# Carburetor for 25 to 35 cc brush cutters

## Who needs it and why
Makers of two-stroke brush cutters and trimmers need a small-engine carburetor. Operators tilt the machine all day and restart it after months in a shed.

## What it must do
- Feed engines of 25 to 35 cc, from a steady idle to 9,000 rpm, in any attitude.
- Draw up to 1 litre of fuel an hour from a tank 200 mm below.
- Start cold after storage. Starting controls need no more than 15 N from a gloved finger.
- Stay shut against 50 kPa of fuel pressure when the engine stops.
- Need no more than 10 N on the throttle cable, and return with at least 3 N.
- Survive a 60 N pull on the cable at full throttle.
- Let a dealer set idle speed and full-throttle mixture with a screwdriver. Settings must hold under vibration.

## What it fits
- **Engine:** 12 mm inlet port; two M5 threaded holes 31 mm apart. Crankcase pulse hole 8.6 mm from the port's centre, 35° clockwise from the screw line, seen from the air cleaner.
- **Air cleaner:** round seat 52 mm across; two M4 screws 41 mm apart, their line 38° clockwise from the engine's.
- **Cable:** 1.2 mm wire, 3 x 3 mm nipple, M6 x 0.75 adjuster.
- **Fuel hose:** 5 mm bore; must stay on under a 20 N tug.

## Limits
- 90 x 95 x 45 mm over everything, at any control setting; 45 mm is from engine to air cleaner.
- 180 g.
- Petrol with two-stroke oil and up to 10 % ethanol; −10 to 70 °C; dust and rain.

## Volume, cost and maker
- 100,000 a year.
- Under €5 each, assembled and tested.
- We make small-engine parts, with machining, presswork, plastics moulding, light-metal casting, grinding and welding. Regular suppliers cover forgings, sintered parts, rubber, springs, sheet seals, plating, cold heading and standard hardware.

# The design

## Fuel without a float

A float chamber spills or starves when the machine is tilted. A pump driven by crankcase pulses and a diaphragm regulator replace it.

At 9,000 rpm the engine turns 150 times a second. One litre an hour is 278 mm³/s, or 1.9 mm³ per turn. A 12 mm pump diaphragm has 113 mm² of area, so it needs a mean movement of only about 0.02 mm. Pump size is no difficulty; valves and sealing are.

## A slide to meter air and fuel together

A 35 cc engine takes at most 35 cm³ x 150 = 5.3 litres of air a second. Through a 10 mm venturi that is a mean of 67 m/s. A 14 mm venturi would halve the speed and weaken the suction on the fuel at low load.

A butterfly is the obvious throttle. With a 3 mm shaft it needs an 11 mm bore to match the free area that the slide's 2 mm needle leaves in the venturi (95 − 33 = 62 mm², against 79 − 20 = 59 mm²). It also needs separate idle drillings, because it does not meter fuel. A slide can carry a tapered needle and manage with one fuel circuit, which serves the cost aim. The price is a tube standing out at the side.

The slide is 11.94 mm in a 12 mm bore and travels 10 mm. Fully open, its end stands 0.5 mm clear of the venturi. Its needle tapers from 2.0 to 1.8 mm in a 2.08 mm jet, which gives a ring of 0.26 mm² at idle and about 0.75 mm² at full throttle. A 2.5 mm dowel in a slot stops the slide turning.

## Two fuel faces at right angles

The slide tube takes the right side. The regulator goes on the left, level with the nozzle, and the pump on the front. Two straight drillings meet between pump and inlet valve. Putting the regulator on the back would send fuel round the venturi and take the place of the adjusting screws.

The engine screws sit under the 52 mm air cleaner seat, so a driver cannot reach a low flange from above. The M5 screws therefore run from the cup's floor through the whole body. Struts beside them carry their pull, because the floor itself is only 2.5 mm thick.

## Pump valves cut from the diaphragm

Separate check valves would add pieces to buy and fit. Two flaps cut in the 0.2 mm diaphragm do the work between two 0.5 mm gaskets. Each flap is 3.4 mm wide over a 2 mm hole. Slanted 1.2 mm drillings pass under the sealing land, so the gasket stays unbroken there.

## An inlet valve that stays shut

The metering spring (0.2 mm wire, eight coils) is compressed by 1.48 mm at 0.127 N/mm, giving 0.19 N. The lever's arms are 2.7 and 3.8 mm, so the inlet needle is pressed with 0.13 N. On a 1.2 mm seat that holds 118 kPa. A 2 mm seat would hold only 42 kPa and miss the brief.

The metering diaphragm is 0.25 mm coated fabric with a formed fold, so that it moves without stretching. Its button has 0.3 mm of play over the lever. The lever is bent to a gauge within 0.1 mm.

## Priming and choking by finger

After storage the regulator is dry. A thumb lever, the tickler, pushes the metering diaphragm in and opens the inlet needle, so cranking fills the chamber. It lets the needle rise by about 0.6 mm; play and lever setting can take that to about 0.4 mm. Its spring gives about 5 N at rest and 9.5 N pressed.

The choke plate swings over the inlet, leaving a 2.8 mm bleed hole. It turns 66° between cast stops and then stands about 8.5 mm off the axis, clear of the inlet's 5.8 mm radius. A wave washer holds it by friction.

## Return and settings

The throttle spring has 0.6 mm wire, 8.2 mm mean diameter and nine coils: 0.23 N/mm. Compressed by 20.6 mm at idle and 30.6 mm at full throttle, it gives 4.7 and 7.0 N. The slide stops on the floor of the cap.

The idle screw's cone meets a 45° ramp on the slide, so one turn moves the slide 0.5 mm. The mixture screw narrows the passage to the nozzle. A spring of about 7.6 N under each head resists vibration.

## Materials and processes at 100,000 a year

The body and pump cover are die-cast A380 aluminium. At this volume the dies cost little per piece, while cutting the body from solid would waste most of the metal. Zinc would cast finer, but each 50 g of body would become 120 g and break the mass limit. Casting asks for draft, cored holes and 0.4 mm of stock on machined faces. Both pieces are resin-impregnated and leak-tested.

The slide and cap are small, so they can be zinc. The slide is ground and chrome-plated for wear. The cap's pilot, thread and bore are turned in one chucking.

Levers, plates and the metering cover are pressed from sheet, with one thickness each and rounded corners. The metering cover, tickler lever, choke plate and choke lever are zinc-plated; the metering lever is stainless. Gaskets and pump diaphragm are die-cut, so the webs between holes stay wide. Nipple, nozzle, inlet needle and mixture screw are turned from free-cutting brass. Idle screw, rivet, button and choke pivot are cold headed, which wastes little metal. The inlet needle's tip is fluororubber, moulded on.

The other screws, washers, dowels, clip, O-ring, wave washer, shim and the 0.04 mm mesh screen are bought.

## Order of assembly

The nozzle and key pin go into the body first, while its bore is open. The choke pivot follows with lever, washer and shim, and is peened over the plate. Then come the screen, three pump sheets and pump cover with its nipple. Staggered tabs show the order of the sheets.

The metering spring goes in next, then lever, pin and inlet needle as one group, their screw, the gasket, the diaphragm and the cover with its tickler. The adjusting screws follow. The slide with its needle, the spring, the seal and the cap close the assembly.

## Check against the brief

**Fits and limits.** Engine: met, with a 12 mm outlet, screw holes 31 mm apart and the pulse port 8.6 mm from the centre, 35° from their line. Air cleaner: met, with a 52 mm rim and M4 holes 41 mm apart, turned 38°. Cable and hose sizes: met, with an M6 x 0.75 thread, a 3.2 mm seat for the nipple and a 5.5 mm hose stem with a 6 mm bead. The M5 engine screws have low heads (DIN 7984, 3.5 mm high), which end 0.2 mm below the cup's rim; the usual 5 mm heads would stand 1.3 mm above it, in the air cleaner's way. Size: met, 79 x 83 x 37 mm with the choke lever at its widest, within 90 x 95 x 45 mm. Mass: met, about 150 g of the 180 g allowed. Dealer's adjustments: met, by two slotted screws; one shifts the slide's idle stop over 1.75 mm, the other shuts the fuel passage from 1¼ turns open.

**Forces.** Cable: to be tested; the spring alone gives 7.0 N at full throttle (limit 10 N) and 4.7 N returning at idle (at least 3 N). Friction of the cable, and of the slide under engine suction, must stay within the 3.0 and 1.7 N left, and is still to be measured. Tickler: met, up to 10 N pressed at its free end, of the 15 N allowed. Choke: to be tested, estimated at 4 N. The 60 N cable pull: to be tested; the nipple bears on about 3.0 mm² of the slide at 20 MPa. The 20 N hose tug: to be tested.

**Fuel.** Holding 50 kPa: met by calculation, still about 110 kPa with the lever 0.1 mm high, where its spring is weaker. Fuel delivery, every attitude and cold starting: to be tested. So are ethanol, the temperature range, dust and rain, and settings under vibration.

**Running.** Power to 9,000 rpm: to be tested on a wet flow bench and engine. Steady idle: not met by the estimate. This is the main weakness of a single circuit. The needle may lie against the jet's wall or hang centred, and the estimated idle mixture then shifts from about 9 to 22 parts of air. Before release, a light spring must hold the needle against one side of the jet, at the price of one more piece and some wear, and an engine must idle steadily with the mixture set anew. Still to be worked out are the spring's place and force, and a closer seat for the needle's clip: the throttle spring pins the clip anywhere within 0.1 mm of the slide's axis, while the jet leaves the needle only 0.04 mm to each side. The model below has neither, and its needle hangs free. Cutaway and taper may need correction. The slide also has only 0.5 mm of travel to spare.

**Cost.** Not costed. The single circuit, flap valves, castings, headed pieces and bought hardware serve it, but the €5 is not shown until pieces, assembly and testing are priced, which must come before release. Zinc casting and impregnation are outside the work of the maker and the regular suppliers, and still need a source. The thinnest wall round petrol is about 1.45 mm, which is why every body needs impregnation and a leak test.

design.py (build123d, millimetres) builds the pieces and their assembly, and ends with product, the parts list, where each made piece names the folder of its shop programs. Its other words: bodies: what moves as one, the first standing still; joins: how the copies of a body hold; joints: a tree, each at 0 in the pose drawn; after: joints that move first; holds_by: the pair that keeps a setting, or hand, or load; flexible: thin and springy; stops: copies that meet at the end of a range; followers: pushed along until they touch; springs: their two ends; order: each copy with the way it comes from, and how far; show: about six seconds of the product at work; bends: pressed aside as the other moves; part_of: the larger machine; limbs: a latch, tab or flap that bends as part of its piece; yearly: how many are made in a year; spec: the ratings, loads, sizes and flows of such a product. Part 1 of 2:

FILE: design.py
"""Diaphragm carburetor with slide throttle, choke and tickler."""
from math import acos, asin, atan2, cos, degrees, dist, hypot, radians, sin, tan

from build123d import *


BASE = (Align.CENTER, Align.CENTER, Align.MIN)
STOCK = 0.4  # on the cast faces that are machined
AXIS_Z = 16.5  # height of slide, nozzle and metering diaphragm
TILT = 0.012  # draft of the faces that two slides of the die share
M3, M4, M25, M4_FINE, M6_FINE, M16_FINE = (3, 0.5), (4, 0.7), (2.5, 0.45), (4, 0.5), (6, 0.75), (16, 0.75)
SCREW_HOLE, WASHER_T = 3.2, 1
PRESS_FIT, BARB = 0.025, 0.035  # of the fuel nipple

# Air cleaner cup
CUP_TOP, CUP_FLOOR, CUP_UNDER = 37, 32, 29.5
CUP_R, FLOOR_R, LIP_R, RIM_R, WALL_R = 23.3, 23, 24.4, 26, 24.5
RIM_TOP, RIM_UNDER, SKIRT_R = 36, 34.2, 23.2
CLEANER_HOLES, CLEANER_BOSS_R, CLEANER_THREAD = [(0, 20.5), (0, -20.5)], 4.1, 5
PAD_R, PAD_H, STOP_R = 4.5, 1.3, 2.2  # seats of the mounting screws' heads

# Air passage and engine flange
VENTURI, INLET_D, OUTLET_D = 10, 11.6, 12
MOUNT_PITCH, MOUNT_ANGLE, MOUNT_HOLE = 31, 128, 5.3  # two M5 socket screws with low heads (DIN 7984) go from the cup into the usual threaded insulator
FLANGE_T, FLANGE_R, EAR_R = 6.5, 9.5, 4.3
MOUNT_HOLES = [(s * MOUNT_PITCH / 2 * cos(radians(MOUNT_ANGLE)), s * MOUNT_PITCH / 2 * sin(radians(MOUNT_ANGLE))) for s in (1, -1)]
FRONT_STRUT = [(5, -10.15), (7, -9.35), (12, -9.25), (12, -6.7), (8.2, -6.55)]  # struts beside the mounting screws carry their pull
REAR_STRUT = [(-4, 9.8), (-4.15, 14), (-6.55, 14), (-6.7, 9.3)]
COLUMN = [(-9.2, -10.4), *FRONT_STRUT, (8.2, 4.2, 4), (0, 9.8), *REAR_STRUT, (-8.8, 9.3, 0.8)]
HAUNCH, HAUNCH_H = [(-14.5, -18.6), (6, -18.6), (14, -18.2, 1), (14, -7.3, 1), (8, -7), (0, 0), (-2.5, 9), (-2.7, 17, 1), (-14, 17, 1)], 2  # stiffens the cup's floor under the screws
WEB_T, BACK_Y = 6.6, 16.2  # the web that holds the fuel drillings

# Throttle
SLIDE_BORE, SLIDE_D, SLIDE_L, SLIDE_FLOOR, SLIDE_ROOM = 12, 11.94, 17.5, 5, 9.2
IDLE_X, STROKE, BORE_END, LEAD_IN, CUTAWAY = -4.5, 10, -7, 0.9, 0.2
TUBE_R, TUBE_END, SEAL_T, SEAL_GAP = 9.3, 17, 1, 0.8
CAP_X = TUBE_END + SEAL_GAP
CAP_D, CAP_L, CAP_BOSS_D, CAP_BOSS_L, RIB_W, RIB_L = 19, 7.2, 10.3, 7.6, 5, 4.3
# The cap's pilot centres in the register and butts on its floor, so that the cap's bore goes on guiding the slide
REGISTER_D, REGISTER_DEPTH, PILOT_D, PILOT_L, CAP_BORE, CAP_RELIEF, CAP_THREAD = 15.2, 5.7, 15.16, 1.8, 12.04, 1.2, 4.5
SPIGOT_L = SEAL_GAP + REGISTER_DEPTH
CAP_FLOOR, CAP_SEAT = IDLE_X + STROKE + SLIDE_L - CAP_X, 0.8
KEY_X, KEY_D, KEY_L, KEY_TIP, KEY_SEAT, KEY_FLOOR, RAMP_Y = 8.7, 2.5, 6, 4.8, 9.2, 4.35, 2.9
KEY_FIT = 0.02  # the key pin's hole is reamed so much under the m6 dowel
CABLE_Y, CABLE_SLOT, CABLE_NIPPLE, CABLE_SEAT = -3.4, 1.4, 3.2, 3.5  # for the usual 1.2 wire with a 3 x 3 nipple
NOZZLE_L, NOZZLE_HEAD_D, NOZZLE_HEAD, NOZZLE_RELIEF, JET, JET_MOUTH, WELL_D, WELL_END = 5.5, 6, 1.6, 1.2, 2.08, 0.7, 3.5, -20.5
JET_NEEDLE_D, JET_NEEDLE_TIP, JET_NEEDLE_L, JET_TAPER, CLIP_D, CLIP_T, SEAT_T = 2, 1.8, 19, 10, 1.5, 0.4, 0.5
CLIP_X = IDLE_X + SLIDE_FLOOR
JET_GROOVES, JET_NEEDLE_TOP, JET_POINT, JET_NEEDLE_HOLE = [-1.05, -0.05, 0.95], 2.2, 0.6, 2.2  # the clip's groove sets the idle mixture

# Adjusting screws
IDLE_SCREW_X, MIXTURE_X, ORIFICE, ORIFICE_Y, FEED_Y = -4, -16, 1.8, 3, 4.5
ADJUST_SPRING_L, ADJUST_HEAD_D, ADJUST_HEAD_H, ADJUST_SLOT = 6, 6.5, 2.5, 1
HEAD_Y, MIXTURE_THREAD, MIXTURE_BORE = BACK_Y + ADJUST_SPRING_L, 6.7, 3.1
MIXTURE_TAPER, MIXTURE_TURNS = 0.1, 1.25  # off its seat, for about 12 parts of air to one of petrol at full throttle
MIXTURE_OPEN, MIXTURE_SHUT = MIXTURE_TURNS * M4_FINE[1], -360 * MIXTURE_TURNS
O_RING_Y, O_RING_BORE, O_RING_CORD, O_RING_GROOVE = 7.1, 1.5, 1, 1.3  # O-ring 1.5 x 1

# Fuel pump, as seen on its face
PUMP_Y, PUMP_BACK, PUMP_R, PUMP_KNEE, PUMP_BUMP, PUMP_LUG = -23.5, -18.4, 3.9, -5, (-10.2, 28), (10.2, 26)
PUMP_LEFT, PUMP_SCREWS = -20.6, [(-16.2, 22.2), (-16.2, 7), (6, 7), (6, 27.5)]
GASKET_T, PUMP_SHEET_T, SQUEEZE = 0.5, 0.2, 0.04
PUMP_STACK = 2 * (GASKET_T - SQUEEZE) + PUMP_SHEET_T
PUMP_COVER_T, COUNTERBORES, SCREW_SEAT = 4.5, (6.2, 6.4, 7, 7), 3
TAB_OUT, TAB_TOP, TAB_BOTTOMS, LEDGE_OUT, LEDGE = 14.4, 29, (13.2, 15, 17.1), 12.5, (5.6, 26.4)
PUMP_AT, PUMP_D, PUMP_DEPTH, PUMP_LAND, CHANNEL, OUTLET_DEPTH = (1.5, 17.5), 12, 2.8, 2.5, 2.5, 1.8
SLANT, SLANT_D, SLANT_DEPTH, SLANT_REACH = 12, 1.2, 1.7, 10  # drillings from the chamber's wall, under the land
INLET_VALVE, OUTLET_VALVE, VALVE_PORT = (-9.3, 13.5), (-9.3, 24.3), 2
FLAP_W, FLAP_L, FLAP_SWING, WINDOW_W = 3.4, 5, 14, 5
SCREEN_AT, SCREEN_D, SCREEN_T, SCREEN_WELL, DRILLING = (-15.3, AXIS_Z), 4.4, 0.15, 3, 1.5
PULSE_AT, PULSE_Y, PULSE_D, PULSE_RIB = (0.5, 6), -8.6, 2, 5  # the port opens within the flange's oval
NIPPLE_AT, NIPPLE_H = (-20.1, 14), 7.5
NIPPLE_D, NIPPLE_L, BEAD_D, NIPPLE_SEAT, NIPPLE_SHANK, NIPPLE_BORE = 5.5, 11.8, 6, 5, 6, 3
EJECTOR_PADS = [(-9.8, 10.3), (-4, 7.2)]
BARREL_R, COLLAR_X, COLLAR_W, COLLAR_R, COLLAR_Z = 4.5, -7.4, 4.2, 7, 13

# Metering chamber: depths from its face, lengths from its middle toward the pump
METER_X, METER_Y, METER_BACK, METER_SIDE, METER_PITCH, METER_BOSS_R = -27, -4, -22.2, 28.8, 23, 3.2
METER_SCREWS = [(x * METER_PITCH / 2, y * METER_PITCH / 2) for x in (1, -1) for y in (1, -1)]
METER_GASKET_T, DIAPHRAGM_T, DIAPHRAGM_SQUEEZE = 0.8, 0.25, 0.04
METER_GAP = METER_GASKET_T - 2 * SQUEEZE
FOLD_R, FOLD_W, FOLD_SLOPE = 8.7, 5.4, 30
CHAMBER_D, CHAMBER_DEPTH, TRENCH_W = 24, 2.75, 5
TRENCHES = [(-2.6, 7.2, 4.6), (3.8, 7.2, 5.8)]  # from, to and depth, for the lever's pad and ears
BACKING_X, BACKING_H = -20.1, 17.2  # keeps a wall of at least 1.1 behind trenches and pin
DISC_D, DISC_T, BUTTON_D, BUTTON_H, BUTTON_STEM, BUTTON_TAIL, BUTTON_WASHER_T = 11, 0.5, 4, 2, 2.8, 2, 0.3
LEVER_T, LEVER_W, SPRING_ARM, PIVOT_ARM, NEEDLE_ARM = 0.4, 2.6, 2.8, 5.5, 9.3
LEVER_PLAY = 0.3  # under the button; the lever is bent to a gauge, within 0.1, before the diaphragm goes on
LEVER_TOP = METER_GAP - DISC_T - BUTTON_H - LEVER_PLAY
LEVER_UNDER = LEVER_TOP - LEVER_T
PIN_D, PIN_L, PIN_GROOVE, PIN_DEPTH, LEVER_SCREW_AT, LEVER_THREAD = 1.2, 12, 1.3, 4.2, (3, -5), 4.7
LEVER_SCREW_SEAT = PIN_DEPTH - PIN_D / 2  # the head bears all round, and traps the pin in its groove
NEEDLE_BORE, NEEDLE_FLATS, SEAT_D, SEAT_DEPTH, POCKET_D, POCKET_DEPTH = 3.2, 2.4, 1.2, 9.7, 3, 8.6

# Metering cover and tickler
COVER_T, DOME_D, DOME_H, VENT_D, BEND_R = 1.5, 19, 2.3, 3.2, 1.2
COVER_X = METER_X - METER_GAP - DIAPHRAGM_T - COVER_T
BRACKET, BRACKET_OUT, EAR_TOP = (15, 24.5), -41, 32.3
EAR_END = 33  # rest for the lever's heel
TICKLER_AT, TICKLER_T, TICKLER_PLAY, RIVET_D, RIVET_TAIL, RIVET_HEAD = (-36.3, 20), 1.5, 0.2, 4, 3, 8
TICKLER_SEAT, TANG_W = -42.5, 4
TANG_TIP_W, TICKLER_FREE, TICKLER_PRESS = 1.5, 0.6, 1.3  # travel before and after it meets the diaphragm
BRACKET_Z = AXIS_Z - TICKLER_T / 2

# Choke
CHOKE_AT, CHOKE_R, CHOKE_T, BLEED_D = (6.3, 13), 7.2, 1, 2.8
CHOKE_SWING = degrees(2 * asin((FLOOR_R - CHOKE_R) / 2 / hypot(*CHOKE_AT)))
CHOKE_REACH = 20.7  # from the pivot: the plate clears the front mounting screw
PIVOT_HEAD = 5.3
PIVOT_D, TENON, SQUARE = 5, 3.4, 5
WAVE_BORE, WAVE_D, WAVE_T, WAVE_H, SHIM_T = 5.3, 11, 0.2, 1.35, 0.2  # 2.2 high when free; it beds in at about 110 N whatever the gap, and bears on a shim
CHOKE_LEVER_Z, CHOKE_LEVER_T, CHOKE_LEVER_L, CHOKE_LEVER_ANGLE, THUMB_W, THUMB_TOP = 26.6, 1.5, 32, 41, 9, 32.5

CUP_FACE = Plane.XY.offset(CUP_TOP)
ENGINE_FACE = Plane((0, 0, 0), (1, 0, 0), (0, 0, -1))
PUMP_FACE = Plane((0, PUMP_Y, 0), (1, 0, 0), (0, -1, 0))
METER_FACE = Plane((METER_X, METER_Y, AXIS_Z), (0, -1, 0), (-1, 0, 0))
CAP_FACE = Plane((TUBE_END, 0, AXIS_Z), (0, 1, 0), (1, 0, 0))
BACK_FACE = Plane((0, BACK_Y, AXIS_Z), (-1, 0, 0), (0, 1, 0))
NIPPLE_FACE = Plane((*NIPPLE_AT, NIPPLE_H), (0, -1, 0), (-1, 0, 0))
CUP_UNDERSIDE = Plane((0, 0, CUP_UNDER), z_dir=(-TILT, -TILT, 1))
FLANGE_TOP = Plane((0, 0, FLANGE_T), z_dir=(TILT, TILT, 1))
PULSE_RIB_TOP = FLANGE_TOP.offset(PULSE_AT[1] + PULSE_RIB / 2 - FLANGE_T)
METER_REAR = Plane((METER_BACK, METER_Y, 0), z_dir=(1, TILT, 0))
PUMP_REAR = Plane((0, PUMP_BACK, AXIS_Z), z_dir=(TILT, 1, -TILT))

# Machined holes of the body: face, then (name, kind, size, depth, places); a "thread" is tapped in the hole before it
BODY_HOLES = {
    "engine": (ENGINE_FACE, [
        ("venturi", "ream", VENTURI, 26, [(0, 0)]),
        ("mounting holes", "drill", MOUNT_HOLE, CUP_FLOOR + PAD_H + 0.5, [(x, -y) for x, y in MOUNT_HOLES]),
        ("pulse port", "drill", DRILLING, PULSE_AT[1] + 0.3, [(PULSE_AT[0], -PULSE_Y)])]),
    "cup": (CUP_FACE, [
        ("air cleaner holes", "tap", M4, CLEANER_THREAD, CLEANER_HOLES),
        ("choke bearing", "ream", PIVOT_D, 8, [CHOKE_AT])]),
    "pump": (PUMP_FACE, [
        ("screen seat", "flat", SCREEN_D + 0.1, SCREEN_T, [SCREEN_AT]),
        ("screen well", "flat", SCREEN_WELL, 3, [SCREEN_AT]),
        ("fuel drilling", "drill", DRILLING, METER_Y - NEEDLE_ARM - PUMP_Y + 0.8, [SCREEN_AT]),
        ("outlet port", "drill", VALVE_PORT, 3.4, [OUTLET_VALVE]),
        ("pulse drilling", "drill", PULSE_D, PULSE_Y - PUMP_Y + 0.5, [PULSE_AT]),
        ("cover screws", "tap", M3, 6.4, PUMP_SCREWS)]),
    "metering": (METER_FACE, [
        ("needle guide", "flat", NEEDLE_BORE, SEAT_DEPTH, [(NEEDLE_ARM, 0)]),
        ("inlet seat", "drill", SEAT_D, SCREEN_AT[0] - METER_X, [(NEEDLE_ARM, 0)]),
        ("spring pocket", "flat", POCKET_D, POCKET_DEPTH, [(SPRING_ARM, 0)]),
        ("fuel outlet", "drill", DRILLING, MIXTURE_X - METER_X, [(METER_Y - FEED_Y, 0)]),
        ("lever screw's seat", "flat", 6, LEVER_SCREW_SEAT, [LEVER_SCREW_AT]),
        ("lever screw", "tap", M25, LEVER_SCREW_SEAT + LEVER_THREAD, [LEVER_SCREW_AT]),
        ("cover screws", "tap", M3, 5.7, METER_SCREWS)]),
    "back": (BACK_FACE, [
        ("mixture bore", "flat", MIXTURE_BORE, BACK_Y - ORIFICE_Y, [(-MIXTURE_X, 0)]),
        ("mixture orifice", "drill", ORIFICE, BACK_Y - 1, [(-MIXTURE_X, 0)]),
        ("mixture screw", "tap", M4_FINE, MIXTURE_THREAD, [(-MIXTURE_X, 0)]),
        ("idle screw", "tap", M4_FINE, BACK_Y - 4.5, [(-IDLE_SCREW_X, 0)]),
        ("key pin's seat", "flat", 4, BACK_Y - KEY_SEAT, [(-KEY_X, 0)]),
        ("key pin", "ream", KEY_D - KEY_FIT, BACK_Y - KEY_TIP, [(-KEY_X, 0)])]),
    "cap": (CAP_FACE, [
        ("register", "bore", REGISTER_D, REGISTER_DEPTH, [(0, 0)]),
        ("cap thread", "thread", M16_FINE, CAP_THREAD, [(0, 0)]),
        ("slide bore", "bore", SLIDE_BORE, TUBE_END - BORE_END, [(0, 0)]),
        ("needle well", "drill", WELL_D, TUBE_END - WELL_END, [(0, 0)]),
        ("nozzle thread", "thread", M4_FINE, TUBE_END - BORE_END + NOZZLE_L + 0.8, [(0, 0)])]),
}


def drilled(kind, size, depth):
    """Diameter and depth of the drill that goes before a tap or reamer."""
    return (size[0] - size[1], depth + 1.5 * size[1]) if kind == "tap" else (round(size - 0.2, 1), depth + 0.5)


def outline(corners):
    """A face from corners (x, y) or (x, y, radius)."""
    face = Face(Wire.make_polygon([c[:2] for c in corners]))
    for x, y, r in (c for c in corners if len(c) == 3):
        face = face.fillet_2d(r, [face.vertices().sort_by_distance((x, y, 0))[0]])
    return face if face.normal_at().Z > 0 else -face


def turned(profile):
    """A solid about z from corners (r, z) or (r, z, radius)."""
    with BuildPart() as piece:
        with BuildSketch(Plane.XZ):
            add(outline(profile))
        revolve(axis=Axis.Z)
    return piece.part


def tapered(part, amount, taper, mode=Mode.ADD):
    """Extrudes the part's last sketch with draft; a positive taper narrows it."""
    plane = part.pending_face_planes[0]
    for solid in extrude(amount=amount, mode=Mode.PRIVATE).solids():
        walls = solid.faces().filter_by(lambda f: abs(f.normal_at().dot(plane.z_dir)) < 0.01)
        add(solid.draft(walls, plane, taper if amount > 0 else -taper), mode=mode)


def channel(a, b, width=CHANNEL):
    return SlotCenterPoint(((a[0] + b[0]) / 2, (a[1] + b[1]) / 2), b, width, mode=Mode.PRIVATE)


def barbed(seat, length):
    """Corners of a shank that is pressed into a reamed seat, from its shoulder to its lead-in."""
    r = (seat + PRESS_FIT) / 2
    return [(r, 0), (r, -1.2), (r + BARB, -1.3), (r, -2.5), (r, 0.5 - length), (r - 0.15, -length)]


def toward(port, reach):
    """The point so far from the pump's middle toward a port."""
    return tuple(Vector(PUMP_AT) + (Vector(port) - Vector(PUMP_AT)).normalized() * reach)[:2]


def slanted(port, side):
    """The plane at the mouth of a drilling from the pump chamber toward a port; the metal lies on that side of z = 0."""
    way = (Vector(port) - Vector(PUMP_AT)).normalized() + Vector(0, 0, side * tan(radians(SLANT)))
    return Plane((*toward(port, PUMP_D / 2), side * SLANT_DEPTH), z_dir=-way)


BODY_SLANTS = [(PUMP_FACE.location * slanted(port, -1).location, reach - PUMP_D / 2) for port, reach in ((INLET_VALVE, SLANT_REACH), (OUTLET_VALVE, dist(OUTLET_VALVE, PUMP_AT)))]
COVER_SLANTS = [(slanted(PULSE_AT, 1).location, SLANT_REACH - PUMP_D / 2)]


def drillings(slants):
    return [place * Pos(0, 0, -depth) * Cylinder(SLANT_D / 2, depth + 1, align=BASE, mode=Mode.PRIVATE) for place, depth in slants]


def window(at, width=WINDOW_W):
    """The outline of a valve flap, or of the room that it opens into."""
    x, y = at
    with BuildSketch() as shape:
        with Locations(at):
            Circle(width / 2)
        with Locations((x, y - FLAP_L / 2)):
            Rectangle(width, FLAP_L)
    return shape.sketch


def pump_outline():
    (left, high), (_, low), (right, _), (_, top) = PUMP_SCREWS
    r, run, rise = left - PUMP_LEFT, PUMP_KNEE - left, top + PUMP_R - high
    slope = atan2(rise, run) - asin(r / hypot(run, rise))
    return outline([(PUMP_LEFT, low - PUMP_R, PUMP_R), (right + PUMP_R, low - PUMP_R, PUMP_R), (right + PUMP_R, top + PUMP_R, PUMP_R),
                    (PUMP_KNEE, top + PUMP_R, 3), (PUMP_LEFT, top + PUMP_R - (run + r) * tan(slope), r)])


def meter_outline():
    with BuildSketch() as shape:
        RectangleRounded(METER_SIDE, METER_SIDE, METER_BOSS_R)
        with Locations(*METER_SCREWS):
            Circle(METER_BOSS_R)
    return shape.sketch


def slide_core():
    """The slide's bore as cast; what the boring leaves of its cone leads the slide in."""
    floor, cone = BORE_END - TUBE_END + STOCK, SLIDE_BORE / 2 + LEAD_IN + REGISTER_DEPTH
    return CAP_FACE * turned([(0, STOCK), (7.4, STOCK), (7.25, 7.25 - cone), (5.7, 5.7 - cone), (5.4, floor), (0, floor)])

def make_body_casting():
    with BuildPart() as cup:
        add(turned([(0, CUP_UNDER - 1), (WALL_R, CUP_UNDER - 1), (WALL_R, RIM_UNDER), (RIM_R, RIM_UNDER + 0.3, 0.3), (RIM_R, RIM_TOP), (LIP_R + 0.1, RIM_TOP),
                    (LIP_R, CUP_TOP, 0.3), (CUP_R, CUP_TOP, 0.3), (FLOOR_R, CUP_FLOOR), (0, CUP_FLOOR)]))
        split(bisect_by=CUP_UNDERSIDE)
        with BuildSketch(Plane.XY.offset(CUP_FLOOR)):  # bosses of the air cleaner's screws, blended into the wall
            r, y = CLEANER_BOSS_R, CLEANER_HOLES[0][1]
            side = [(r, y - r, r - 0.05), (r, 22.7, 1.2), (8, 22.4), (4, 23.9)]
            with PolarLocations(0, 2):
                add(outline(side + [(-x, *rest) for x, *rest in reversed(side)]))
        tapered(cup, CUP_TOP - CUP_FLOOR - 0.4, 3.5)
        with BuildSketch(Plane.XY.offset(CUP_FLOOR)):
            with Locations(*MOUNT_HOLES):
                Circle(PAD_R)
            with PolarLocations(CHOKE_R + STOP_R, 1, MOUNT_ANGLE):  # stop of the shut choke
                Circle(STOP_R)
        tapered(cup, PAD_H, 3)
    with BuildPart() as haunch:
        with BuildSketch(Plane.XY.offset(CUP_UNDER + 1)):
            add(outline(HAUNCH))
        extrude(amount=-HAUNCH_H - 2)
        split(bisect_by=CUP_UNDERSIDE.offset(-HAUNCH_H))
    with BuildPart() as flange:
        with BuildSketch(Plane.XY.offset(-STOCK)):
            tangent = acos((FLANGE_R - EAR_R) / (MOUNT_PITCH / 2))
            tip, waist = MOUNT_PITCH / 2 + EAR_R / cos(tangent), FLANGE_R / sin(tangent)
            add(outline([(tip, 0, EAR_R), (0, waist, FLANGE_R), (-tip, 0, EAR_R), (0, -waist, FLANGE_R)]), rotation=MOUNT_ANGLE)
        tapered(flange, FLANGE_T + 1, -1.5)
        split(bisect_by=FLANGE_TOP, keep=Keep.BOTTOM)
    with BuildPart() as pulse_rib:
        with BuildSketch(Plane.XY.offset(PULSE_AT[1] - PULSE_RIB / 2)), Locations((PULSE_AT[0], PUMP_BACK - 1)):
            Rectangle(PULSE_RIB, PULSE_Y - PUMP_BACK + 1, align=(Align.CENTER, Align.MIN))
        tapered(pulse_rib, PULSE_RIB + 1, -1.5)
        split(bisect_by=PULSE_RIB_TOP, keep=Keep.BOTTOM)
    with BuildPart() as skirt_room:
        Cylinder(SKIRT_R, CUP_TOP, align=BASE)
        split(bisect_by=PUMP_REAR)
    with BuildPart() as pump_plate:
        with BuildSketch(PUMP_FACE.offset(STOCK)):
            add([pump_outline(), outline([(8, LEDGE[0]), (LEDGE_OUT, LEDGE[0], 0.8), (LEDGE_OUT, LEDGE[1], 0.8), (8, LEDGE[1])])])  # with a ledge behind the tabs
        tapered(pump_plate, -10, -1)
        with BuildPart(mode=Mode.SUBTRACT):  # hollow behind, but for the corner that leans on the skirt
            Box(80, 80, 80)
            split(bisect_by=PUMP_REAR)
            with Locations((-WALL_R, -WALL_R, AXIS_Z)):
                Box(34, 34, 20, align=BASE, mode=Mode.SUBTRACT)
            add(skirt_room.part)
    with BuildPart() as meter_plate:
        with BuildSketch(METER_FACE.offset(STOCK)):
            add(meter_outline())
        tapered(meter_plate, -6, -1.5)
        split(bisect_by=METER_REAR, keep=Keep.BOTTOM)
    with BuildPart() as skirt:  # the cup's wall runs down between the two plates
        with Locations((0, 0, AXIS_Z)):
            Cylinder(WALL_R, CUP_UNDER - AXIS_Z, align=BASE)
        for y, low, high, width in ((-9.5, 17, 34, 3), (-19.5, 20.2, 28.3, 2.4)):  # rib from the cup to the pump plate
            with BuildSketch(Plane.XZ.offset(-y)), Locations((-21, (low + high) / 2)):
                RectangleRounded(width, high - low, 0.8)
        loft(ruled=True)
        add(skirt_room.part, mode=Mode.SUBTRACT)
        with Locations((-15.5, -16.5)):
            Box(15, 17, CUP_TOP, align=BASE, mode=Mode.INTERSECT)
    with BuildPart() as body:
        add([cup.part, haunch.part, flange.part, pulse_rib.part, pump_plate.part, meter_plate.part, skirt.part])
        with BuildSketch(Plane.XY.offset(FLANGE_T - 0.5)):
            add(outline(COLUMN))
        extrude(amount=CUP_UNDER - FLANGE_T + 1)
        with BuildSketch(CAP_FACE.offset(STOCK)):  # slide tube
            Circle(TUBE_R)
        tapered(body, -TUBE_END - STOCK, -1)
        with BuildSketch(Plane.YZ):  # its web to the flange
            with Locations((0, FLANGE_T + 1.2)):
                Rectangle(8, 4)
        tapered(body, 9, 1)
        for x, y, z, width, height, radius, end in (
                (-15.2, BACK_Y, AXIS_Z, 14.4, WEB_T, 0.8, PUMP_BACK - 1),  # web
                (IDLE_SCREW_X - 1.5, BACK_Y, AXIS_Z, 12, WEB_T, 2, 8),  # idle screw boss
                (BACKING_X - 1.5, 0.3, AXIS_Z, 3, BACKING_H, 0.8, -16.6),  # backing of the metering chamber
                (-19.3, -4.2, AXIS_Z + LEVER_SCREW_AT[1] + 1, 6.4, 7.4, 2, PUMP_BACK - 1)):  # boss behind the metering lever's screw
            with BuildSketch(Plane.XZ.offset(-y)), Locations((x, z)):
                RectangleRounded(width, height, radius)
            tapered(body, y - end, -0.6)
        with Locations((-20.9, -17.9, 6.5)):  # wall between the plates
            Box(3.6, 2.8, 14, align=BASE)
        for z0, z1, d0, d1 in ((-STOCK, 11, OUTLET_D, VENTURI - 0.5), (22, CUP_FLOOR, VENTURI - 0.5, INLET_D)):
            with Locations((0, 0, z0)):
                Cone(d0 / 2, d1 / 2, z1 - z0, align=BASE, mode=Mode.SUBTRACT)
        with Locations((0, 0, AXIS_Z)):
            Cylinder(VENTURI / 2 - 0.25, 11, mode=Mode.SUBTRACT)
        add(slide_core(), mode=Mode.SUBTRACT)
        for face, places, d, depth in ((CUP_FACE, CLEANER_HOLES, 3, 5), (ENGINE_FACE.offset(STOCK), [(x, -y) for x, y in MOUNT_HOLES], 4.8, 5.5),
                                       (Plane.XY.offset(CUP_FLOOR + PAD_H), MOUNT_HOLES, 4.8, 3),
                                       (PUMP_FACE.offset(STOCK), [SCREEN_AT], 2.8, 3.2), (METER_FACE.offset(-CHAMBER_DEPTH), [(NEEDLE_ARM, 0)], 2.9, 6)):
            with BuildSketch(face), Locations(*places):  # cored leads of the holes
                Circle(d / 2)
            tapered(body, -depth, 2, Mode.SUBTRACT)
        with BuildSketch(METER_FACE.offset(STOCK)):
            Circle(CHAMBER_D / 2)
        tapered(body, -CHAMBER_DEPTH - STOCK, 4, Mode.SUBTRACT)
        for start, end, depth in TRENCHES:
            with BuildSketch(METER_FACE.offset(-CHAMBER_DEPTH)), Locations(((start + end) / 2, 0)):
                RectangleRounded(end - start, TRENCH_W, 0.6)
            tapered(body, CHAMBER_DEPTH - depth, 2, Mode.SUBTRACT)
        with BuildSketch(PUMP_FACE.offset(STOCK)):  # fuel side of the pump
            with Locations(PUMP_AT):
                Circle(PUMP_D / 2)
            add(window(INLET_VALVE))
        tapered(body, -PUMP_DEPTH - STOCK, 4, Mode.SUBTRACT)
    return body.part


def bores(holes):
    """The room that a list of holes takes below z = 0."""
    with BuildPart() as room:
        for _, kind, size, depth, places in holes:
            steps = [(size[0] if kind in ("tap", "thread") else size, depth)] + ([drilled(kind, size, depth)] if kind in ("tap", "ream") else [])
            for d, deep in steps:
                with Locations(*places):
                    Cylinder(d / 2, deep, align=(Align.CENTER, Align.CENTER, Align.MAX))
    return room.part


def make_body():
    with BuildPart() as body:
        add(make_body_casting())
        for face in (ENGINE_FACE, METER_FACE):
            split(bisect_by=face, keep=Keep.BOTTOM)
        with BuildSketch(PUMP_FACE):
            Rectangle(50, RIM_UNDER - 0.1, align=(Align.CENTER, Align.MIN))
        extrude(amount=5, mode=Mode.SUBTRACT)
        with BuildSketch(CAP_FACE):
            Circle(10)
        extrude(amount=2, mode=Mode.SUBTRACT)
        with BuildSketch(METER_FACE):  # groove for the lever's pin
            with Locations((PIVOT_ARM, 0)):
                SlotCenterToCenter(PIN_L, PIN_GROOVE, rotation=90)
        extrude(amount=-PIN_DEPTH - PIN_D / 2, mode=Mode.SUBTRACT)
        add(drillings(BODY_SLANTS), mode=Mode.SUBTRACT)
        for face, holes in BODY_HOLES.values():
            add(face * bores(holes), mode=Mode.SUBTRACT)
    return body.part


def make_pump_cover_casting():
    """z = 0 is its sealing face."""
    x0, y0 = NIPPLE_AT
    with BuildPart() as plate:
        with BuildSketch(Plane.XY.offset(-STOCK)):
            add(pump_outline())
        tapered(plate, PUMP_COVER_T + STOCK, 2)
        fillet(plate.edges().group_by(Axis.Z)[-1], 0.7)
        with Locations((*PUMP_BUMP, -STOCK)):
            add(turned([(0, 0), (2.1, 0), (1.85, PUMP_COVER_T + STOCK, 0.7), (0, PUMP_COVER_T + STOCK)]))
        with BuildSketch(Plane.XY.offset(-STOCK)), Locations(PUMP_LUG):
            RectangleRounded(4, 3.4, 0.8)
        tapered(plate, 2.4, 3)

    def arch(x, length, y, r, high, edge):
        """A boss over the inlet that lies along x, with drafted flanks and ends."""
        with BuildPart() as boss:
            with BuildSketch(Plane.YZ.offset(x - 1)):
                foot, top = r + 0.05 * (high - 2), r - 0.05 * r
                add(outline([(y - foot, 2), (y + foot, 2), (y + top, high + r, r - 0.3), (y - top, high + r, r - 0.3)]))
            extrude(amount=length + 2)
            with BuildSketch(Plane.XZ):
                Polygon((x, 0), (x + length, 0), (x + length - 0.3, 15), (x + 0.3, 15), align=None)
            extrude(amount=-40, mode=Mode.INTERSECT)
            if edge:
                fillet(boss.edges().filter_by(lambda e: e.center().Z > 2.1 and e.bounding_box().size.X < 1), edge)
        return boss.part

    with BuildPart() as cover:
        add([plate.part, arch(x0 - 0.2, 2.4, y0, BARREL_R + 0.35, NIPPLE_H, 0.5), arch(x0 + 1, COLLAR_X - x0, y0, BARREL_R, NIPPLE_H, 0),
             arch(COLLAR_X - 0.2, COLLAR_W + 0.4, COLLAR_Z, COLLAR_R, NIPPLE_H - 1.5, 0.6)])
        with BuildSketch(Plane.XY.offset(SCREW_SEAT)):  # seats of the screws; three run out at their corners
            with Locations(PUMP_SCREWS[0]):
                Circle(COUNTERBORES[0] / 2)
            for (x, y), d, (dx, dy) in zip(PUMP_SCREWS[1:], COUNTERBORES[1:], ((-3, -3), (3, -3), (3, 3))):
                add(channel((x, y), (x + dx, y + dy), d))
        tapered(cover, 10, -2, Mode.SUBTRACT)
        roots = cover.edges().filter_by(Plane.XY).filter_by_position(Axis.Z, PUMP_COVER_T - 0.01, PUMP_COVER_T + 0.01)
        roots = roots.filter_by_position(Axis.X, x0 + 2.5, COLLAR_X + COLLAR_W + 1).filter_by_position(Axis.Y, 5, COLLAR_Z + COLLAR_R + 1)
        fillet(roots.filter_by(lambda e: e.center().Y > y0 or e.center().X > COLLAR_X - 1), 0.5)
        for at in EJECTOR_PADS:
            with Locations((*at, PUMP_COVER_T - 1)):
                Cylinder(2.8, 1.12, align=BASE)
        with Locations(*PUMP_SCREWS), Locations((0, 0, -STOCK)):
            Cone(SCREW_HOLE / 2 + 0.2, SCREW_HOLE / 2, SCREW_SEAT + STOCK, align=BASE, mode=Mode.SUBTRACT)
        with BuildSketch(Plane.XY.offset(-STOCK)):  # pulse side of the pump
            with Locations(PUMP_AT):
                Circle(PUMP_D / 2)
            add(channel(PULSE_AT, toward(PULSE_AT, PUMP_D / 2 + PUMP_LAND + 1), PULSE_D))
        tapered(cover, PUMP_DEPTH + STOCK, 4, Mode.SUBTRACT)
        with BuildSketch(Plane.XY.offset(-STOCK)):  # from the outlet flap to the screen
            add([window(OUTLET_VALVE), channel((OUTLET_VALVE[0], OUTLET_VALVE[1] - 3), SCREEN_AT)])
        tapered(cover, OUTLET_DEPTH + STOCK, 4, Mode.SUBTRACT)
        with Locations(NIPPLE_FACE):
            add(turned([(0, 1), (2.3, 1), (2.1, -NIPPLE_SHANK), (1.6, -NIPPLE_SHANK - 0.5), (1.4, -13), (0, -13)]), mode=Mode.SUBTRACT)
    return cover.part


def make_pump_cover():
    with BuildPart() as cover:
        add(make_pump_cover_casting())
        split(bisect_by=Plane.XY)
        add(drillings(COVER_SLANTS), mode=Mode.SUBTRACT)
        with BuildSketch(), Locations(INLET_VALVE):
            Circle(CHANNEL / 2)
        extrude(amount=NIPPLE_H, mode=Mode.SUBTRACT)
        with Locations(NIPPLE_FACE):
            Cylinder(NIPPLE_SEAT / 2, 2 * (NIPPLE_SHANK + 0.5), mode=Mode.SUBTRACT)
            Cylinder(NIPPLE_SEAT / 2 - 0.1, 2 * (NIPPLE_SHANK + 1), mode=Mode.SUBTRACT)
            Cylinder(3, 1, align=BASE, mode=Mode.SUBTRACT)
    return cover.part


NIPPLE = [(NIPPLE_D / 2 - 0.2, NIPPLE_L), (NIPPLE_D / 2, NIPPLE_L - 0.6), (BEAD_D / 2, NIPPLE_L - 1), (BEAD_D / 2, NIPPLE_L - 2), (NIPPLE_D / 2, NIPPLE_L - 2.6),
          (NIPPLE_D / 2, 0), *barbed(NIPPLE_SEAT, NIPPLE_SHANK)]


def make_fuel_nipple():
    return turned([(NIPPLE_BORE / 2, NIPPLE_L), *NIPPLE, (NIPPLE_BORE / 2, -NIPPLE_SHANK)])


def pump_sheet(tab_bottom):
    """What the three pump sheets share; their staggered tabs show the order."""
    with BuildSketch() as sheet:
        add([pump_outline(), outline([(8, tab_bottom), (TAB_OUT, tab_bottom, 4.3), (TAB_OUT, TAB_TOP, 3), (8, TAB_TOP)])])
        with Locations(*PUMP_SCREWS):
            Circle(SCREW_HOLE / 2, mode=Mode.SUBTRACT)
        with Locations(SCREEN_AT):
            Circle(SCREEN_WELL / 2, mode=Mode.SUBTRACT)
        with Locations(PULSE_AT):
            Circle(PULSE_D / 2, mode=Mode.SUBTRACT)
    return sheet.sketch


def pump_gasket(tab_bottom, opens, seats):
    with BuildPart() as gasket:
        with BuildSketch():
            add(pump_sheet(tab_bottom))
            add(window(opens), mode=Mode.SUBTRACT)
            with Locations(seats):
                Circle(VALVE_PORT / 2, mode=Mode.SUBTRACT)
            with Locations(PUMP_AT):
                Circle(PUMP_D / 2, mode=Mode.SUBTRACT)
        extrude(amount=GASKET_T)
    return gasket.part


def make_inner_pump_gasket():
    return pump_gasket(TAB_BOTTOMS[0], opens=INLET_VALVE, seats=OUTLET_VALVE)


def make_outer_pump_gasket():
    return pump_gasket(TAB_BOTTOMS[2], opens=OUTLET_VALVE, seats=INLET_VALVE)


def make_pump_diaphragm():
    with BuildPart() as diaphragm:
        with BuildSketch():
            add(pump_sheet(TAB_BOTTOMS[1]))
            for valve in (INLET_VALVE, OUTLET_VALVE):
                add(window(valve), mode=Mode.SUBTRACT)
                add(window(valve, FLAP_W))
        extrude(amount=PUMP_SHEET_T)
    return diaphragm.part


def make_inlet_screen():
    with BuildPart() as screen:
        with BuildSketch():
            Circle(SCREEN_D / 2)
            with GridLocations(0.6, 0.6, 4, 4):
                Rectangle(0.5, 0.5, mode=Mode.SUBTRACT)
        extrude(amount=SCREEN_T)
    return screen.part


def meter_sheet(bore, thickness):
    with BuildPart() as sheet:
        with BuildSketch():
            add(meter_outline())
            Circle(bore / 2, mode=Mode.SUBTRACT)
            with Locations(*METER_SCREWS):
                Circle(SCREW_HOLE / 2, mode=Mode.SUBTRACT)
        extrude(amount=thickness)
    return sheet.part


def make_metering_gasket():
    return meter_sheet(CHAMBER_D, METER_GASKET_T)


def make_metering_diaphragm():
    """Its fold hangs toward the fuel, and gives the stroke without stretching."""
    t, slope, inner, outer = DIAPHRAGM_T, radians(FOLD_SLOPE), FOLD_R - FOLD_W / 2, FOLD_R + FOLD_W / 2
    low, shift = -FOLD_W / 2 * tan(slope), t * tan(slope / 2)
    with BuildPart() as diaphragm:
        add(meter_sheet(CHAMBER_D, t))
        add(turned([(BUTTON_STEM / 2, 0), (inner, 0, 1), (FOLD_R, low, 3 + t), (outer, 0, 1), (CHAMBER_D / 2, 0),
                    (CHAMBER_D / 2, t), (outer - shift, t, 1 + t), (FOLD_R, low + t / cos(slope), 3), (inner + shift, t, 1 + t), (BUTTON_STEM / 2, t)]))
    return diaphragm.part


def make_diaphragm_disc():
    with BuildPart() as disc:
        with BuildSketch():
            Circle(DISC_D / 2)
            Circle(BUTTON_STEM / 2 + 0.05, mode=Mode.SUBTRACT)
            with PolarLocations(3.5, 6):
                Circle(0.9, mode=Mode.SUBTRACT)
        extrude(amount=DISC_T)
    return disc.part


BUTTON_SHOULDER = DISC_T + DIAPHRAGM_T - DIAPHRAGM_SQUEEZE  # stops the washer, and so sets the squeeze
BUTTON_GRIP, BUTTON_PEEN = BUTTON_SHOULDER + BUTTON_WASHER_T, 0.5
BUTTON = [(0, -BUTTON_H), (0.4, -BUTTON_H), (BUTTON_D / 2, 0.9 - BUTTON_H), (BUTTON_D / 2, 0), (BUTTON_STEM / 2, 0), (BUTTON_STEM / 2, BUTTON_SHOULDER),
          (BUTTON_TAIL / 2, BUTTON_SHOULDER), (BUTTON_TAIL / 2, BUTTON_GRIP)]


def make_diaphragm_button():
    return turned([*BUTTON, (1.5, BUTTON_GRIP), (1.5, BUTTON_GRIP + BUTTON_PEEN, 0.3), (0, BUTTON_GRIP + BUTTON_PEEN)])


LEVER_EAR_W, LEVER_EAR_DROP, NECK_D, NECK_L = 2.6, PIN_DEPTH + LEVER_UNDER, 0.9, 0.8
DIMPLE_D, DIMPLE_H = 0.8, 0.5  # seats the spring
LEVER = [(-2, -2, 1.9), (1.4, -2, 1.5), (2.6, -LEVER_W / 2, 1), (NEEDLE_ARM + 1.2, -LEVER_W / 2, 0.3), (NEEDLE_ARM + 1.2, -0.55), (NEEDLE_ARM - 0.8, -0.55, 0.5)]
LEVER += [(x, -y, *r) for x, y, *r in reversed(LEVER)]


def make_metering_lever():
    """z = 0 is its underside; the pad lies on the origin."""
    with BuildPart() as lever:
        with BuildSketch():
            add(outline(LEVER))
        extrude(amount=LEVER_T)
        for z, mode in ((0, Mode.ADD), (LEVER_T, Mode.SUBTRACT)):
            with Locations((SPRING_ARM, 0, z - DIMPLE_H)):
                Cone(DIMPLE_D / 2, DIMPLE_D / 2 + DIMPLE_H, DIMPLE_H, align=BASE, mode=mode)
        with BuildSketch(Plane.YZ.offset(PIVOT_ARM)):
            inner, low = LEVER_W / 2 + LEVER_T, -LEVER_EAR_DROP - LEVER_EAR_W / 2
            add(outline([(-inner - LEVER_T, low), (-inner - LEVER_T, LEVER_T, 2 * LEVER_T), (inner + LEVER_T, LEVER_T, 2 * LEVER_T), (inner + LEVER_T, low),
                         (inner, low), (inner, 0, LEVER_T), (-inner, 0, LEVER_T), (-inner, low)]))
        extrude(amount=LEVER_EAR_W / 2, both=True)
        fillet(lever.edges().filter_by(Axis.Y).group_by(Axis.Z)[0], 1.2)
        with BuildSketch(Plane.XZ), Locations((PIVOT_ARM, -LEVER_EAR_DROP)):
            Circle(PIN_D / 2 + 0.05)
        extrude(amount=LEVER_W, both=True, mode=Mode.SUBTRACT)
    return lever.part


NEEDLE_L = SEAT_DEPTH + LEVER_UNDER
TIP_L, TIP_TO_SEAT, TIP_STEM_D, TIP_STEM_L = 1.5, 1, 1.3, 1.5
TIP_ROOT = TIP_TO_SEAT - NEEDLE_L
TIP_STEM = [(TIP_STEM_D / 2, 0), (TIP_STEM_D / 2, TIP_STEM_L), (0, TIP_STEM_L + 0.3 * TIP_STEM_D)]
INLET_NEEDLE = [(1.15, TIP_ROOT), (NEEDLE_BORE / 2 - 0.05, TIP_ROOT + 0.5), (NEEDLE_BORE / 2 - 0.05, -0.9), (0.8, 0),
                (NECK_D / 2, 0), (NECK_D / 2, NECK_L), (0.9, NECK_L), (0.9, NECK_L + 0.3)]

def make_inlet_needle():
    """z = 0 is the shoulder that the lever presses on; fuel passes along the four flats."""
    with BuildPart() as needle:
        add(turned([*[(r, TIP_ROOT + z) for r, z in TIP_STEM[::-1]], *INLET_NEEDLE, (0, INLET_NEEDLE[-1][1])]))
        Box(NEEDLE_FLATS, NEEDLE_FLATS, 30, mode=Mode.INTERSECT)
    return needle.part


def make_needle_tip():
    """The rubber cone that shuts the inlet seat; z = 0 is the needle's end."""
    r = SEAT_D / 2 + 0.02
    return turned([(0, -TIP_L), (r - (TIP_L - TIP_TO_SEAT) / 2, -TIP_L), (r + TIP_TO_SEAT / 2, 0), *TIP_STEM])


BRACKET_TOP = BRACKET_Z - AXIS_Z
BRACKET_ROOT = BRACKET_TOP + BEND_R
BRACKET_EDGES = [METER_Y - y for y in BRACKET]
BRACKET_L = COVER_X - BRACKET_OUT


def cover_outline():
    """The flat part of the metering cover, with the ear that carries the tickler's bracket."""
    (near, far), end, top = BRACKET_EDGES, METER_Y - EAR_END, EAR_TOP - AXIS_Z
    with BuildSketch() as shape:
        add(meter_outline())
        add(outline([(-13, BRACKET_ROOT + 1.5), (-13, 14), (-17, 14), (-17, top, 0.8), (end + 7, top, 2), (end, 13, 4), (end, -1.5, 0.8), (far - 3, -1.5, 0.6),
                     (far - 3, BRACKET_ROOT + 1.5, 1.4), (far, BRACKET_ROOT + 1.5, 1.4), (far, BRACKET_ROOT), (near, BRACKET_ROOT), (near, BRACKET_ROOT + 1.5, 1.4)]))
    return shape.sketch


def make_metering_cover():
    with BuildPart() as cover:
        with BuildSketch():
            add(cover_outline())
        extrude(amount=COVER_T)
        for z, mode in ((COVER_T, Mode.ADD), (0, Mode.SUBTRACT)):
            add(turned([(0, z), (DOME_D / 2 + DOME_H, z), (DOME_D / 2, z + DOME_H), (0, z + DOME_H)]), mode=mode)
        with BuildSketch(Plane.YZ.offset(BRACKET_EDGES[1])):
            under, out = BRACKET_TOP - COVER_T, COVER_T + BRACKET_L
            add(outline([(BRACKET_ROOT + 1, 0), (under, 0, BEND_R + COVER_T), (under, out), (BRACKET_TOP, out), (BRACKET_TOP, COVER_T, BEND_R), (BRACKET_ROOT + 1, COVER_T)]))
        extrude(amount=BRACKET[1] - BRACKET[0])
        fillet(cover.edges().filter_by(Axis.Y).group_by(Axis.Z)[-1], 2.5)
        with BuildSketch(Plane.XZ), Locations((METER_Y - TICKLER_AT[1], COVER_T + COVER_X - TICKLER_AT[0])):
            Circle(RIVET_TAIL / 2 + 0.05)
        extrude(amount=3, mode=Mode.SUBTRACT)
        with BuildSketch():
            Circle(VENT_D / 2)
            with Locations(*METER_SCREWS):
                Circle(SCREW_HOLE / 2)
        extrude(amount=COVER_T + DOME_H, mode=Mode.SUBTRACT)
    return cover.part


DOME_X = COVER_X - DOME_H
TANG_TIP = METER_X - METER_GAP + DISC_T - BUTTON_GRIP - BUTTON_PEEN - TICKLER_FREE
TANG_SHOULDER = DOME_X - TICKLER_FREE - TICKLER_PRESS
TICKLER_SWING = degrees(asin((DOME_X - TANG_SHOULDER) / (TICKLER_AT[1] - METER_Y + TANG_W / 2)))


def make_tickler_lever():
    tang = [(TICKLER_SEAT, TANG_W / 2, 0.3), (TANG_SHOULDER, TANG_W / 2, 0.2), (TANG_SHOULDER, TANG_TIP_W / 2), (TANG_TIP, TANG_TIP_W / 2, 0.7)]
    with BuildPart() as lever:
        with BuildSketch():
            add(outline([(-45.6, -7.6, 1.2), (TICKLER_SEAT, -7.6, 0.8), *[(x, METER_Y - y, *r) for x, y, *r in tang], *[(x, METER_Y + y, *r) for x, y, *r in reversed(tang)],
                         (TICKLER_SEAT, 0.3, 0.8), (-38.4, 2.5, 1), (-38.4, 11.4, 1), (-31.3, 16.5, 3), (-31.3, 29.5, 1), (COVER_X, 31, 1), (COVER_X, 43.5, 2.8),
                         (-35.3, 43.5, 3), (-41, 25, 8), (-45.6, 17, 6)]))
            with Locations(TICKLER_AT):
                Circle(RIVET_D / 2 + 0.1, mode=Mode.SUBTRACT)
        extrude(amount=TICKLER_T)
    return lever.part


RIVET_TOP = TICKLER_T + TICKLER_PLAY
RIVET = [(0, RIVET_TOP + 1.3), (RIVET_HEAD / 4, RIVET_TOP + 1.3, 6), (RIVET_HEAD / 2, RIVET_TOP + 0.6, 0.3), (RIVET_HEAD / 2, RIVET_TOP), (RIVET_D / 2, RIVET_TOP),
         (RIVET_D / 2, 0), (RIVET_TAIL / 2, 0), (RIVET_TAIL / 2, -COVER_T)]


def make_tickler_rivet():
    return turned([*RIVET, (2.2, -COVER_T), (2.2, -COVER_T - 0.8, 0.5), (0, -COVER_T - 0.8)])


def make_choke_plate():
    """The pivot lies on the origin."""
    x, y = CHOKE_AT
    with BuildPart() as plate:
        with BuildSketch():
            add(outline([(-10.8, -9), (0.7, -14), (1.2, -8.7, 1), (5.5, -0.8, 0.5), (2.5, 4.1, 3), (-4.6, 4.1, 3), (-6.6, -3.2, 4)]))
            with Locations((-x, -y)):
                Circle(CHOKE_R)
                Circle(BLEED_D / 2, mode=Mode.SUBTRACT)
            Circle(CHOKE_REACH, mode=Mode.INTERSECT)
            Rectangle(TENON + 0.05, TENON + 0.05, rotation=CHOKE_LEVER_ANGLE, mode=Mode.SUBTRACT)
        extrude(amount=CHOKE_T)
    return plate.part


PIVOT_GRIP, PIVOT_PEEN, PIVOT_FOOT, PIVOT_FOOT_H = CUP_FLOOR - CHOKE_LEVER_Z, 0.7, 8, 1.2


def make_choke_pivot():
    """z = 0 bears under the lever; squares drive lever and plate."""
    with BuildPart() as pivot:
        add(turned([(0, -PIVOT_FOOT_H), (PIVOT_FOOT / 2, -PIVOT_FOOT_H, 0.2), (PIVOT_FOOT / 2, 0), (PIVOT_D / 2 - 0.025, 0), (PIVOT_D / 2 - 0.025, PIVOT_GRIP), (0, PIVOT_GRIP)]))
        Box(SQUARE, SQUARE, CHOKE_LEVER_T, align=BASE)
        with Locations((0, 0, PIVOT_GRIP)):
            Box(TENON, TENON, CHOKE_T, align=BASE)
        with Locations((0, 0, PIVOT_GRIP + CHOKE_T)):
            add(turned([(0, 0), (PIVOT_HEAD / 2, 0), (PIVOT_HEAD / 2, PIVOT_PEEN, 0.5), (0, PIVOT_PEEN)]))
    return pivot.part


THUMB_ROOT, THUMB_R = CHOKE_LEVER_L - 2 * CHOKE_LEVER_T, 1.8
CHOKE_ARM = [(-5.2, -5.2, 5.1), (8, -5.2, 5), (18, -THUMB_W / 2, 5), (THUMB_ROOT, -THUMB_W / 2)]
CHOKE_ARM += [(x, -y, *r) for x, y, *r in reversed(CHOKE_ARM)]


def make_choke_lever():
    t, top = CHOKE_LEVER_T, THUMB_TOP - CHOKE_LEVER_Z
    with BuildPart() as lever:
        with BuildSketch():
            add(outline(CHOKE_ARM))
            Rectangle(SQUARE + 0.05, SQUARE + 0.05, mode=Mode.SUBTRACT)
        extrude(amount=t)
        with BuildSketch(Plane.XZ):
            add(outline([(THUMB_ROOT - 1, 0), (CHOKE_LEVER_L, 0, 2 * t), (CHOKE_LEVER_L, top), (CHOKE_LEVER_L - t, top), (CHOKE_LEVER_L - t, t, t), (THUMB_ROOT - 1, t)]))
        extrude(amount=THUMB_W / 2, both=True)
        fillet(lever.edges().filter_by(Axis.X).group_by(Axis.Z)[-1], THUMB_R)
    return lever.part


SLIDE_INSIDE = [(JET_NEEDLE_HOLE / 2, 0), (JET_NEEDLE_HOLE / 2 + 0.05, SLIDE_FLOOR), (SLIDE_ROOM / 2, SLIDE_FLOOR), (SLIDE_ROOM / 2 + 0.13, SLIDE_L)]
SLIDE_OUTSIDE = [(SLIDE_D / 2 - 0.3, SLIDE_L), (SLIDE_D / 2, SLIDE_L - 0.3), (SLIDE_D / 2, 0)]


def make_throttle_slide(outside=SLIDE_OUTSIDE):
    """z = 0 is the end that shuts the venturi; +x is toward the key, +y toward the air cleaner."""
    with BuildPart() as slide:
        add(turned([*SLIDE_INSIDE, *outside]))
        with BuildSketch(), Locations((KEY_FLOOR + 1.5, 0)):  # key slot
            Rectangle(3, KEY_D + 0.4)
        tapered(slide, SLIDE_L, 0.5, Mode.SUBTRACT)
        with BuildSketch():  # the cable goes in from the side, and leans toward the cap's middle
            add(channel((CABLE_Y + 0.4, 0), (-SLIDE_D, 0), CABLE_SLOT + 0.3))
        tapered(slide, SLIDE_L, 0.5, Mode.SUBTRACT)
        with Locations((CABLE_Y, 0)):
            Cone(CABLE_NIPPLE / 2 + 0.07, CABLE_NIPPLE / 2, CABLE_SEAT, align=BASE, mode=Mode.SUBTRACT)
        split(bisect_by=Plane((RAMP_Y, 0, 0), z_dir=(-1, 0, 1)))  # idle ramp
        split(bisect_by=Plane((0, 2, 0), z_dir=(0, -CUTAWAY, 1)))
    return slide.part


JET_NEEDLE = [(JET_NEEDLE_TIP / 2 - JET_POINT, -JET_NEEDLE_L), (JET_NEEDLE_TIP / 2, 0.8 - JET_NEEDLE_L), (JET_NEEDLE_D / 2, JET_TAPER - JET_NEEDLE_L), (JET_NEEDLE_D / 2, JET_NEEDLE_TOP)]


def make_jet_needle():
    """z = 0 is the slide's floor, under the clip."""
    r = JET_NEEDLE_D / 2
    with BuildPart() as needle:
        add(turned([(0, -JET_NEEDLE_L), *JET_NEEDLE, (0, JET_NEEDLE_TOP)]))
        for z in JET_GROOVES:
            add(turned([(CLIP_D / 2, z), (r, z), (r, z + CLIP_T + 0.05), (CLIP_D / 2, z + CLIP_T + 0.05)]), mode=Mode.SUBTRACT)
    return needle.part


def make_spring_seat():
    with BuildPart() as seat:
        with BuildSketch():
            Circle(SLIDE_ROOM / 2 - 0.1)
            Circle(JET_NEEDLE_D / 2 + 0.1, mode=Mode.SUBTRACT)
            Rectangle(SLIDE_ROOM, CABLE_SLOT, align=(Align.MAX, Align.CENTER), mode=Mode.SUBTRACT)
        extrude(amount=SEAT_T)
    return seat.part


NOZZLE_R, NOZZLE_ROOT = M4_FINE[0] / 2, 1.65
NOZZLE = [(NOZZLE_HEAD_D / 2, NOZZLE_HEAD), (NOZZLE_HEAD_D / 2, 0), (NOZZLE_ROOT, 0), (NOZZLE_ROOT, -NOZZLE_RELIEF), (NOZZLE_R, -NOZZLE_RELIEF),
          (NOZZLE_R, NOZZLE_R - NOZZLE_ROOT - NOZZLE_L), (NOZZLE_ROOT, -NOZZLE_L)]


def make_main_nozzle():
    """It is screwed in, so that the jet keeps its reamed size; a countersink leads the needle in."""
    with BuildPart() as nozzle:
        add(turned([(JET / 2, NOZZLE_HEAD - JET_MOUTH), (JET / 2 + JET_MOUTH, NOZZLE_HEAD), *NOZZLE, (JET / 2, -NOZZLE_L)]))
        with Locations((0, 0, NOZZLE_HEAD)):
            Box(NOZZLE_HEAD_D + 1, ADJUST_SLOT, 2 * JET_MOUTH - 0.2, mode=Mode.SUBTRACT)
    return nozzle.part


def make_cap_casting():
    """z = 0 bears on the seal."""
    r, boss, top, nose, floor = CAP_D / 2, CAP_BOSS_D / 2, CAP_L + CAP_BOSS_L, -SPIGOT_L - STOCK, CAP_FLOOR - 0.2
    with BuildPart() as cap:
        add(turned([(CAP_BORE / 2 - 0.2, nose), (M16_FINE[0] / 2 + 0.1, nose), (M16_FINE[0] / 2 + 0.3, 0), (r, 0), (r - 0.15, CAP_L, 3), (boss, CAP_L, 0.6),
                    (boss - 0.45, top, 0.9), (2.4, top), (2.2, CAP_FLOOR + CAP_SEAT), (SLIDE_ROOM / 2 - 0.05, CAP_FLOOR + CAP_SEAT), (SLIDE_ROOM / 2, floor), (CAP_BORE / 2 - 0.4, floor)]))
        with BuildPart(mode=Mode.PRIVATE) as rib:
            add(turned([(r - 1, 0), (r + 0.5, 0), (r + 0.4, RIB_L, 0.3), (r - 1, RIB_L)]))
            with BuildSketch(Plane.YZ):
                add(outline([(-RIB_W / 2, 0), (RIB_W / 2, 0), (RIB_W / 2 - 0.15, RIB_L + 0.1, 1), (0.15 - RIB_W / 2, RIB_L + 0.1, 1)]))
            extrude(amount=CAP_D, mode=Mode.INTERSECT)
        with PolarLocations(0, 6):
            add(rib.part)
    return cap.part


CAP_ROOT, CAP_CHAMFER = 14.9, 0.3
SPIGOT = [(PILOT_D / 2 - 0.15, -SPIGOT_L), (PILOT_D / 2, 0.15 - SPIGOT_L), (PILOT_D / 2, PILOT_L - SPIGOT_L), (M16_FINE[0] / 2, PILOT_L + 0.4 - SPIGOT_L), (M16_FINE[0] / 2, -CAP_RELIEF)]
